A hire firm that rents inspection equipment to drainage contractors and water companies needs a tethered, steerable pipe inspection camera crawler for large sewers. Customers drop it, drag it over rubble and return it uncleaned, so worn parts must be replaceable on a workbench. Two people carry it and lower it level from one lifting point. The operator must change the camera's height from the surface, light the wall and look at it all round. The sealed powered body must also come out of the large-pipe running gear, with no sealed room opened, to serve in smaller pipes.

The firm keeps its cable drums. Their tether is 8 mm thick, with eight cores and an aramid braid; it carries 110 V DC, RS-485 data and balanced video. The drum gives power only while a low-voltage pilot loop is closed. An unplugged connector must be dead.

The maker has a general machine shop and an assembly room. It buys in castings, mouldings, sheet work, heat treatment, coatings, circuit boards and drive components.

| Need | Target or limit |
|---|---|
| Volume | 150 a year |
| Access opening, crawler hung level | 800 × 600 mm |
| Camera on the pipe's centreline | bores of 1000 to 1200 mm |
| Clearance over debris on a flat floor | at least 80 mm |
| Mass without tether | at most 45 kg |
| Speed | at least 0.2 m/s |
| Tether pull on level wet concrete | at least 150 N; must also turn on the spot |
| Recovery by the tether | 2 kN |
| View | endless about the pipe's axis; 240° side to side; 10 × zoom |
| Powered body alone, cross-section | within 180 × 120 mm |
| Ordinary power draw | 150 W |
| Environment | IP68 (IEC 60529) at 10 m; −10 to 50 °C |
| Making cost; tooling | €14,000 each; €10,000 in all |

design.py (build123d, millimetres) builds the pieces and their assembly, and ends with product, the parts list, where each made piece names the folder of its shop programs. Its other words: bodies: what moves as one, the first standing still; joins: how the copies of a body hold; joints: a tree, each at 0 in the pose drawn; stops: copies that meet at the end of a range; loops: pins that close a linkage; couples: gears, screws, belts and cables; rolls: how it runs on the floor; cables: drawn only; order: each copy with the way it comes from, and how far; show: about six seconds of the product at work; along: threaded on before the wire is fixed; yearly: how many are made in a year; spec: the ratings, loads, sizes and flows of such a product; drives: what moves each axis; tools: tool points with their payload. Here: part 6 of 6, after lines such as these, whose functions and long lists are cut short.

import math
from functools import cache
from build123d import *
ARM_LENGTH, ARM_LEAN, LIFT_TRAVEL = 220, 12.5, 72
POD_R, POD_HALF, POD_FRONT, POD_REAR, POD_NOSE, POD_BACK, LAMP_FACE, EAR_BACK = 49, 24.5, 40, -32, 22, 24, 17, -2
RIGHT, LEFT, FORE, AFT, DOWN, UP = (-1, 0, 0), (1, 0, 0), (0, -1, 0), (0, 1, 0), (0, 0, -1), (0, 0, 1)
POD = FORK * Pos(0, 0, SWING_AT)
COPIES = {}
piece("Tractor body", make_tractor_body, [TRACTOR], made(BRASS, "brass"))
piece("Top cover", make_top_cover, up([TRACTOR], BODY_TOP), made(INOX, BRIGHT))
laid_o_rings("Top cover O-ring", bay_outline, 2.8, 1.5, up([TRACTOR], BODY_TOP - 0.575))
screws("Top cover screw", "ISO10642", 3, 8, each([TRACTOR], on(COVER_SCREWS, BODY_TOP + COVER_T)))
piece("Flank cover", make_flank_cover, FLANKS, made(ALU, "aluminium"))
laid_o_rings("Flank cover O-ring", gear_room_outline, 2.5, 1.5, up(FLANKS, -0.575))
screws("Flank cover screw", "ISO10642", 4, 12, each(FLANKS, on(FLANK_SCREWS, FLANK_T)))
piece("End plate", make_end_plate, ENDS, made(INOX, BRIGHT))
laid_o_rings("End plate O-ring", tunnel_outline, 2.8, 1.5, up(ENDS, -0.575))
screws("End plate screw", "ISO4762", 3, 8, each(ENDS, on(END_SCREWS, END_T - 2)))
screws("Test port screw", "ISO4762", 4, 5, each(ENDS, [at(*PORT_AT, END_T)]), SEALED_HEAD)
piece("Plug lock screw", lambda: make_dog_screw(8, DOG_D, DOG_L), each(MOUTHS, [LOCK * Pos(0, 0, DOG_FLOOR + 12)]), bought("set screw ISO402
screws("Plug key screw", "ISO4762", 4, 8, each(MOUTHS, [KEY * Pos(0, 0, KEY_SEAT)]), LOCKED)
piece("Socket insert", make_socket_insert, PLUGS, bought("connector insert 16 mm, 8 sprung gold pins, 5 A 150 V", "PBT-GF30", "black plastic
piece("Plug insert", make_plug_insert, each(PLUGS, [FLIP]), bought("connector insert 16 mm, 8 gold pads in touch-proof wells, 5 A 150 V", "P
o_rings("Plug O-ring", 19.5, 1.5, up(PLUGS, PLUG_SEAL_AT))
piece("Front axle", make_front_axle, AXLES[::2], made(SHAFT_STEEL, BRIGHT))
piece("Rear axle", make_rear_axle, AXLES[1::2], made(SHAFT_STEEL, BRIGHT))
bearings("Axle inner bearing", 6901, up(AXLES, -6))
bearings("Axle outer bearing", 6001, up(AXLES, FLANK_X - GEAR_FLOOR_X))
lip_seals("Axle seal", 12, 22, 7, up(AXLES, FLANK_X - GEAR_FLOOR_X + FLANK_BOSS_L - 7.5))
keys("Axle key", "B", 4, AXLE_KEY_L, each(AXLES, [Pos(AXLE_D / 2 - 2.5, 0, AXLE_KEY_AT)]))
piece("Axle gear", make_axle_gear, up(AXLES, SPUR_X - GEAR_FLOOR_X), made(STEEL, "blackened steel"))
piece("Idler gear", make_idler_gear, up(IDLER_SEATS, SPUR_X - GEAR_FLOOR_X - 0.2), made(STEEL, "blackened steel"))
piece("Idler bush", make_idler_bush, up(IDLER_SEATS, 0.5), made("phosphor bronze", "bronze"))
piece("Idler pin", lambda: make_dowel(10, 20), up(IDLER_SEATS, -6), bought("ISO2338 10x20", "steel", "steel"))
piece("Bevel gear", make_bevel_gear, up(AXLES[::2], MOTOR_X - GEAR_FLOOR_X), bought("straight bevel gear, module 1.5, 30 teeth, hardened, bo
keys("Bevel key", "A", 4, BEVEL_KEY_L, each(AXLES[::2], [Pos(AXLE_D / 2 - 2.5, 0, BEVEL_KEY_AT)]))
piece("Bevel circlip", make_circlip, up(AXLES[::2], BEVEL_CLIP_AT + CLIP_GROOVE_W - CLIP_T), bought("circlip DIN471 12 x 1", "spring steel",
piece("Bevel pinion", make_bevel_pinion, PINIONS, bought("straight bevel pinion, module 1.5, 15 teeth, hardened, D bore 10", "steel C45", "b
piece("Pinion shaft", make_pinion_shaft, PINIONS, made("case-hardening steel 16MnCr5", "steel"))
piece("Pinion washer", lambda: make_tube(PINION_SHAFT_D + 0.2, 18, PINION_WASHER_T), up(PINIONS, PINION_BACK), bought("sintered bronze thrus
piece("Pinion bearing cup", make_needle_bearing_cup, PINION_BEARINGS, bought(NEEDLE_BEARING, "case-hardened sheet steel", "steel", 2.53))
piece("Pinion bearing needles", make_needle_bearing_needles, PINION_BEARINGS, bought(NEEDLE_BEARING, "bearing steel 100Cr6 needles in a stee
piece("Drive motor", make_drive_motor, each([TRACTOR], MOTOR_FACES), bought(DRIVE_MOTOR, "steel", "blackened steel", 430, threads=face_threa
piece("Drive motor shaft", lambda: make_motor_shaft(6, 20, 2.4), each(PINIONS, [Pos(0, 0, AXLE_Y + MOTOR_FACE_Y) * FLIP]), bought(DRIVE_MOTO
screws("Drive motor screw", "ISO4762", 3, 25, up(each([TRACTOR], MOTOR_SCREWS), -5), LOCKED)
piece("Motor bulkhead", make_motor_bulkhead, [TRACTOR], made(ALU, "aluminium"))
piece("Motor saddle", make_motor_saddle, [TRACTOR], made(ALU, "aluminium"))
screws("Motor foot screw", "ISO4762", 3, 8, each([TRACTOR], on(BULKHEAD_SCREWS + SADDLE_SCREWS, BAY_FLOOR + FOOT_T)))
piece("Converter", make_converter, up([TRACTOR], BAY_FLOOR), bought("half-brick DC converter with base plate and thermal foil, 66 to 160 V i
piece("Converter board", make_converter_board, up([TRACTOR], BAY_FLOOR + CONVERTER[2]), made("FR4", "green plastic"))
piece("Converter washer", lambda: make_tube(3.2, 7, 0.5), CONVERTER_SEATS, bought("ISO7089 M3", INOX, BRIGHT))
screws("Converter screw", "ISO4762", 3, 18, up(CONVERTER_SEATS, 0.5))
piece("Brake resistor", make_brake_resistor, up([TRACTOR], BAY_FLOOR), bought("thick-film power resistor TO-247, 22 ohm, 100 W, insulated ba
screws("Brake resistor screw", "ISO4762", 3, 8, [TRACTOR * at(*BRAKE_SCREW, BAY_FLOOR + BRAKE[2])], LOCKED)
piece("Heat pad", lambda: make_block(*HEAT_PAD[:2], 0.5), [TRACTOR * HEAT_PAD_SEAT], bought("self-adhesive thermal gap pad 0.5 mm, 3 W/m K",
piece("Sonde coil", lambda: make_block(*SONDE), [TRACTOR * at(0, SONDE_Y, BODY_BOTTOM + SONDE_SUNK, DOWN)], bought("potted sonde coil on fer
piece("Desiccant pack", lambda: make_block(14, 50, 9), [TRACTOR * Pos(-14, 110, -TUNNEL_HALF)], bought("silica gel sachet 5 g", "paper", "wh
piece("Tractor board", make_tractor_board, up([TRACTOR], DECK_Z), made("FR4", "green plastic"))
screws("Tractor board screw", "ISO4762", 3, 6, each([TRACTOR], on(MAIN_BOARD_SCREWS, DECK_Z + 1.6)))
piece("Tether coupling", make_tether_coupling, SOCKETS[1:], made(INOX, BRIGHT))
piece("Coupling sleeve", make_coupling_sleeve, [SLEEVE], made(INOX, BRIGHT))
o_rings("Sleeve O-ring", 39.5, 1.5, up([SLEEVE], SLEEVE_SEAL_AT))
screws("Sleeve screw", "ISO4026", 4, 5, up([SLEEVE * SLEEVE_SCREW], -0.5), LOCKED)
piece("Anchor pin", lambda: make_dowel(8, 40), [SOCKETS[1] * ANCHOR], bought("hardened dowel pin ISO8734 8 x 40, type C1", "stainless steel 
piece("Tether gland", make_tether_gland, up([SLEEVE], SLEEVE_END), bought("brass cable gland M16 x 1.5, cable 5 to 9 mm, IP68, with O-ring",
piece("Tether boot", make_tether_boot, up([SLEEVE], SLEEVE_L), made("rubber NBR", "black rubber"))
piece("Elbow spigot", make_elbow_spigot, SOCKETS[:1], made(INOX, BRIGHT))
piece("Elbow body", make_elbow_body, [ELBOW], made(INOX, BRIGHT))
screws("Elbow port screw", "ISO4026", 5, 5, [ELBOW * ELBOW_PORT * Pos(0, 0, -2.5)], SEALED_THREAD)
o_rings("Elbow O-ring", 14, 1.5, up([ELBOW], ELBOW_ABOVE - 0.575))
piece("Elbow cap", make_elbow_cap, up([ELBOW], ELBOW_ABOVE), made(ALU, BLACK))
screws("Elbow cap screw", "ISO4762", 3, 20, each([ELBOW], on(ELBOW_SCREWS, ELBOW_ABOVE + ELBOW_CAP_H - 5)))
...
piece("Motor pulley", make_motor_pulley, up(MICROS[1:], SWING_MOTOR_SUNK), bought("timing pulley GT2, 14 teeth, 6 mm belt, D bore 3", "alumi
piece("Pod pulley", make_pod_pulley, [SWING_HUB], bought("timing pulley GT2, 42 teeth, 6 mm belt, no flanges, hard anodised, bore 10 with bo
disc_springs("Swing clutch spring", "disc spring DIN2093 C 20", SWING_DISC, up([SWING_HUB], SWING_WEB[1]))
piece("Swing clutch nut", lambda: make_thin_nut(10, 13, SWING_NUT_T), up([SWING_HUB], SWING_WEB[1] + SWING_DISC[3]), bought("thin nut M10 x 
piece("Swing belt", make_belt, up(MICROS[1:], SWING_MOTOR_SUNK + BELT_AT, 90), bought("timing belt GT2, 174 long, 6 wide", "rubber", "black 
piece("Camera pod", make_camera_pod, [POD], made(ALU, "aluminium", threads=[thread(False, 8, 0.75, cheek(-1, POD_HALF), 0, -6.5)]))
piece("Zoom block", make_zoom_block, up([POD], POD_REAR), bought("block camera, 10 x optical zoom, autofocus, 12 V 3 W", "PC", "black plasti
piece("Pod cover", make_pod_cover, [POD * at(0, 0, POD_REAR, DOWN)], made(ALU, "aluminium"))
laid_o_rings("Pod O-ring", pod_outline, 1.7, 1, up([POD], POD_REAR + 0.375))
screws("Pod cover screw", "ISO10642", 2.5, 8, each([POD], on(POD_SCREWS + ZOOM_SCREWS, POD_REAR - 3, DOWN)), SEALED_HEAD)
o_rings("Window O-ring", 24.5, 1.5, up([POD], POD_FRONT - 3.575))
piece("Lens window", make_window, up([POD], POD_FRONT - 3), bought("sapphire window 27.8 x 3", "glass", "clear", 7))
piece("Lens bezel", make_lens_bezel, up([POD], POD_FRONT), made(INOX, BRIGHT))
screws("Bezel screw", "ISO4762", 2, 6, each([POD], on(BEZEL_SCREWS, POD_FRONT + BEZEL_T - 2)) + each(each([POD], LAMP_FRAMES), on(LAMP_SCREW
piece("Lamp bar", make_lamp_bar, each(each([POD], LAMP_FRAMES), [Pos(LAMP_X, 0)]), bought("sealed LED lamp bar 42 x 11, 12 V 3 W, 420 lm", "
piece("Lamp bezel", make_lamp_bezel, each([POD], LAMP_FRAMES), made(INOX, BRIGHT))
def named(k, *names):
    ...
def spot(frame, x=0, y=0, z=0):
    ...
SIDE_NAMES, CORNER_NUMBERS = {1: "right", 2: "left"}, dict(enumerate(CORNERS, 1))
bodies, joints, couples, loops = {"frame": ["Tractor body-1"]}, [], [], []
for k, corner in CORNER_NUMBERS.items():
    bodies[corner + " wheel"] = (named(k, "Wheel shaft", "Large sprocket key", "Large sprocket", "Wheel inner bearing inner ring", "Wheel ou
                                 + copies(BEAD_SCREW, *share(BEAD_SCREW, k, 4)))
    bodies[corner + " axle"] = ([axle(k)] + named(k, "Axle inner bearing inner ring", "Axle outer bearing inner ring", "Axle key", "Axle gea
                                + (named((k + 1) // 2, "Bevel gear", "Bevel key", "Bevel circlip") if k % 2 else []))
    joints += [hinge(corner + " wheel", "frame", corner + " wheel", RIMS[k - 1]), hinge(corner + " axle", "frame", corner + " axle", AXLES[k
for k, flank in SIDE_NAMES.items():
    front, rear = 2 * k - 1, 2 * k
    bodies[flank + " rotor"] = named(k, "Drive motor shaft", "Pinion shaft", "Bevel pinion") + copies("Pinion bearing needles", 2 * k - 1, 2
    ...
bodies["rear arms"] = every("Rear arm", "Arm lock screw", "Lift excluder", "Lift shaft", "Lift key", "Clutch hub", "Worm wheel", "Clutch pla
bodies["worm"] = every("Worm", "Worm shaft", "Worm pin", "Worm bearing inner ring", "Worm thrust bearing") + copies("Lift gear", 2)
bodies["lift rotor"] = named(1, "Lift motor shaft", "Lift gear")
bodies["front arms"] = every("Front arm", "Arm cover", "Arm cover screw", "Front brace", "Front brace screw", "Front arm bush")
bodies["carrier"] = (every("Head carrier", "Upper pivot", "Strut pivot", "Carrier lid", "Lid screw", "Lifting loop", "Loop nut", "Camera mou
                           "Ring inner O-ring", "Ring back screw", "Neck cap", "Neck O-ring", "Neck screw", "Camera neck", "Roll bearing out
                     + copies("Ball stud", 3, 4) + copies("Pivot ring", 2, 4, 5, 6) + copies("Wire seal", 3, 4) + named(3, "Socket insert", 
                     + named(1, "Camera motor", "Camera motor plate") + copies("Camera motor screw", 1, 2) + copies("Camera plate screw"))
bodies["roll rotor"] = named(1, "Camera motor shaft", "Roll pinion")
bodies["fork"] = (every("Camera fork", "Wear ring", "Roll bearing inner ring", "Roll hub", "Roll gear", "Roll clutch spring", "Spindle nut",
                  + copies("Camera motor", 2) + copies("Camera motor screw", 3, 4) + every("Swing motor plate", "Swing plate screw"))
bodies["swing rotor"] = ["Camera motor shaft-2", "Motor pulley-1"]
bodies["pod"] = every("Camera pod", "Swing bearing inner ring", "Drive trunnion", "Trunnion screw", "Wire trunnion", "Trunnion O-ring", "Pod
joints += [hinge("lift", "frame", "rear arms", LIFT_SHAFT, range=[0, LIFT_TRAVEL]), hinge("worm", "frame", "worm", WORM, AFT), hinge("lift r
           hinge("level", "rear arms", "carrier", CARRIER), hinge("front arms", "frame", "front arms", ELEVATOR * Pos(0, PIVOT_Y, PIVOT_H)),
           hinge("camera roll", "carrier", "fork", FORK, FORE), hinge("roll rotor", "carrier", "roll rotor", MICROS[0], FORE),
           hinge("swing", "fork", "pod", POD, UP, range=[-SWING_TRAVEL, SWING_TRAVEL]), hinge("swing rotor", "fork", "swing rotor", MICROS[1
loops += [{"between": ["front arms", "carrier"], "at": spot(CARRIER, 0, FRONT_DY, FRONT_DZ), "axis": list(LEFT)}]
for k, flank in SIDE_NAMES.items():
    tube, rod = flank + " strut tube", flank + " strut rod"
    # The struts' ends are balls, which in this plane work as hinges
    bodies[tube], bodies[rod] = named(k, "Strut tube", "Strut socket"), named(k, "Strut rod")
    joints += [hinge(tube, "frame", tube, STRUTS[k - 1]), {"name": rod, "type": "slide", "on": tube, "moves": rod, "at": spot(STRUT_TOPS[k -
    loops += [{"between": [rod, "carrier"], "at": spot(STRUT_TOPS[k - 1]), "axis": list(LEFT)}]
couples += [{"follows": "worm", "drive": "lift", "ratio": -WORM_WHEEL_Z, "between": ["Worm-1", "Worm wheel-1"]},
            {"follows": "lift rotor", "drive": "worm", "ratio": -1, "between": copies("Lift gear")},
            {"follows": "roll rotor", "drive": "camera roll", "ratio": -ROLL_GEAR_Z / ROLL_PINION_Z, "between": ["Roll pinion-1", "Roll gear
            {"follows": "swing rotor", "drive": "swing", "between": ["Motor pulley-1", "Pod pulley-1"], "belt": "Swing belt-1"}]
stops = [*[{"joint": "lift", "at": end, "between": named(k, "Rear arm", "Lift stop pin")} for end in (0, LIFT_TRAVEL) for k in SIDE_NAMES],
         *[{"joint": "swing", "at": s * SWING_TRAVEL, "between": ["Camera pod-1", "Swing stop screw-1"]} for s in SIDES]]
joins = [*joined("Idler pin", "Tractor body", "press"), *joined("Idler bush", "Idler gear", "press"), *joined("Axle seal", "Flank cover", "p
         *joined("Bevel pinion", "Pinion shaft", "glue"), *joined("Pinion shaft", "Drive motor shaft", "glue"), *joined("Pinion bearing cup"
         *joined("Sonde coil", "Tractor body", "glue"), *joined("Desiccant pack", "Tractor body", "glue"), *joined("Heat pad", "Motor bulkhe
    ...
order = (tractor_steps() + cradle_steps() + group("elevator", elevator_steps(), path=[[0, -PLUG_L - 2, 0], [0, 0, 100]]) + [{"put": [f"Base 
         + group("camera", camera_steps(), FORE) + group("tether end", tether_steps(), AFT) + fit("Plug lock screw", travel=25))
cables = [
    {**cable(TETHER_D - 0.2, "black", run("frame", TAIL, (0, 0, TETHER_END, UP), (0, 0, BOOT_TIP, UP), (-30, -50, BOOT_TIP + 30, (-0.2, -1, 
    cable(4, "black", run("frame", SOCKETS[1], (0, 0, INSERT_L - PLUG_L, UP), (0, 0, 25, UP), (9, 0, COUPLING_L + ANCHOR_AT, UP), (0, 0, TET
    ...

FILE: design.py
product = {
    "name": "Pipe inspection crawler on large-pipe cradle",
    "yearly": 150,
    "pieces": {name: entry for name, (_, _, entry) in COPIES.items()},
    "bodies": bodies, "joins": joins, "joints": joints, "stops": stops, "loops": loops, "couples": couples,
    "rolls": {"along": list(FORE), "wheels": [[corner + " wheel", f"Tyre-{k}"] for k, corner in CORNER_NUMBERS.items()]},
    # One motor drives both wheels of a side: its torque, given at the front wheel, is for the two together
    "drives": [*[{"joint": flank + " front wheel", "by": named(k, "Drive motor", "Drive motor shaft"), "rated": 18, "peak": 30, "speed": 90} for k, flank in SIDE_NAMES.items()],
               {"joint": "lift", "by": ["Lift motor-1", "Lift motor shaft-1"], "rated": 14, "peak": 22, "speed": 6},
               {"joint": "camera roll", "by": named(1, "Camera motor", "Camera motor shaft"), "rated": 0.55, "peak": 0.8, "speed": 30},
               {"joint": "swing", "by": named(2, "Camera motor", "Camera motor shaft"), "rated": 0.34, "peak": 0.5, "speed": 40}],
    "tools": [{"on": "Lens window-1", "at": spot(POD, 0, 0, POD_FRONT), "payload_kg": 0}],  # all that the lift carries is the ring and the camera, which are drawn
    "cables": cables,
    "order": order,
    "show": [{"move": {"lift": LIFT_TRAVEL}, "seconds": 1.2}, {"light": True, "seconds": 0.3}, {"move": {"roll": 300}, "seconds": 1.5}, {"move": {"lift": 0}, "seconds": 1.2},
             {"move": {"swing": 90}, "seconds": 0.8}, {"move": {"camera roll": 360}, "seconds": 1.5}, {"move": {"swing": 0}, "seconds": 0.6}],
    "spec": {"grams": 33000,
             "size": [None, 520, 730], "volts": 110, "watts": 150, "ip": 68, "use": "outdoor, wet", "celsius": [-10, 50]},
}
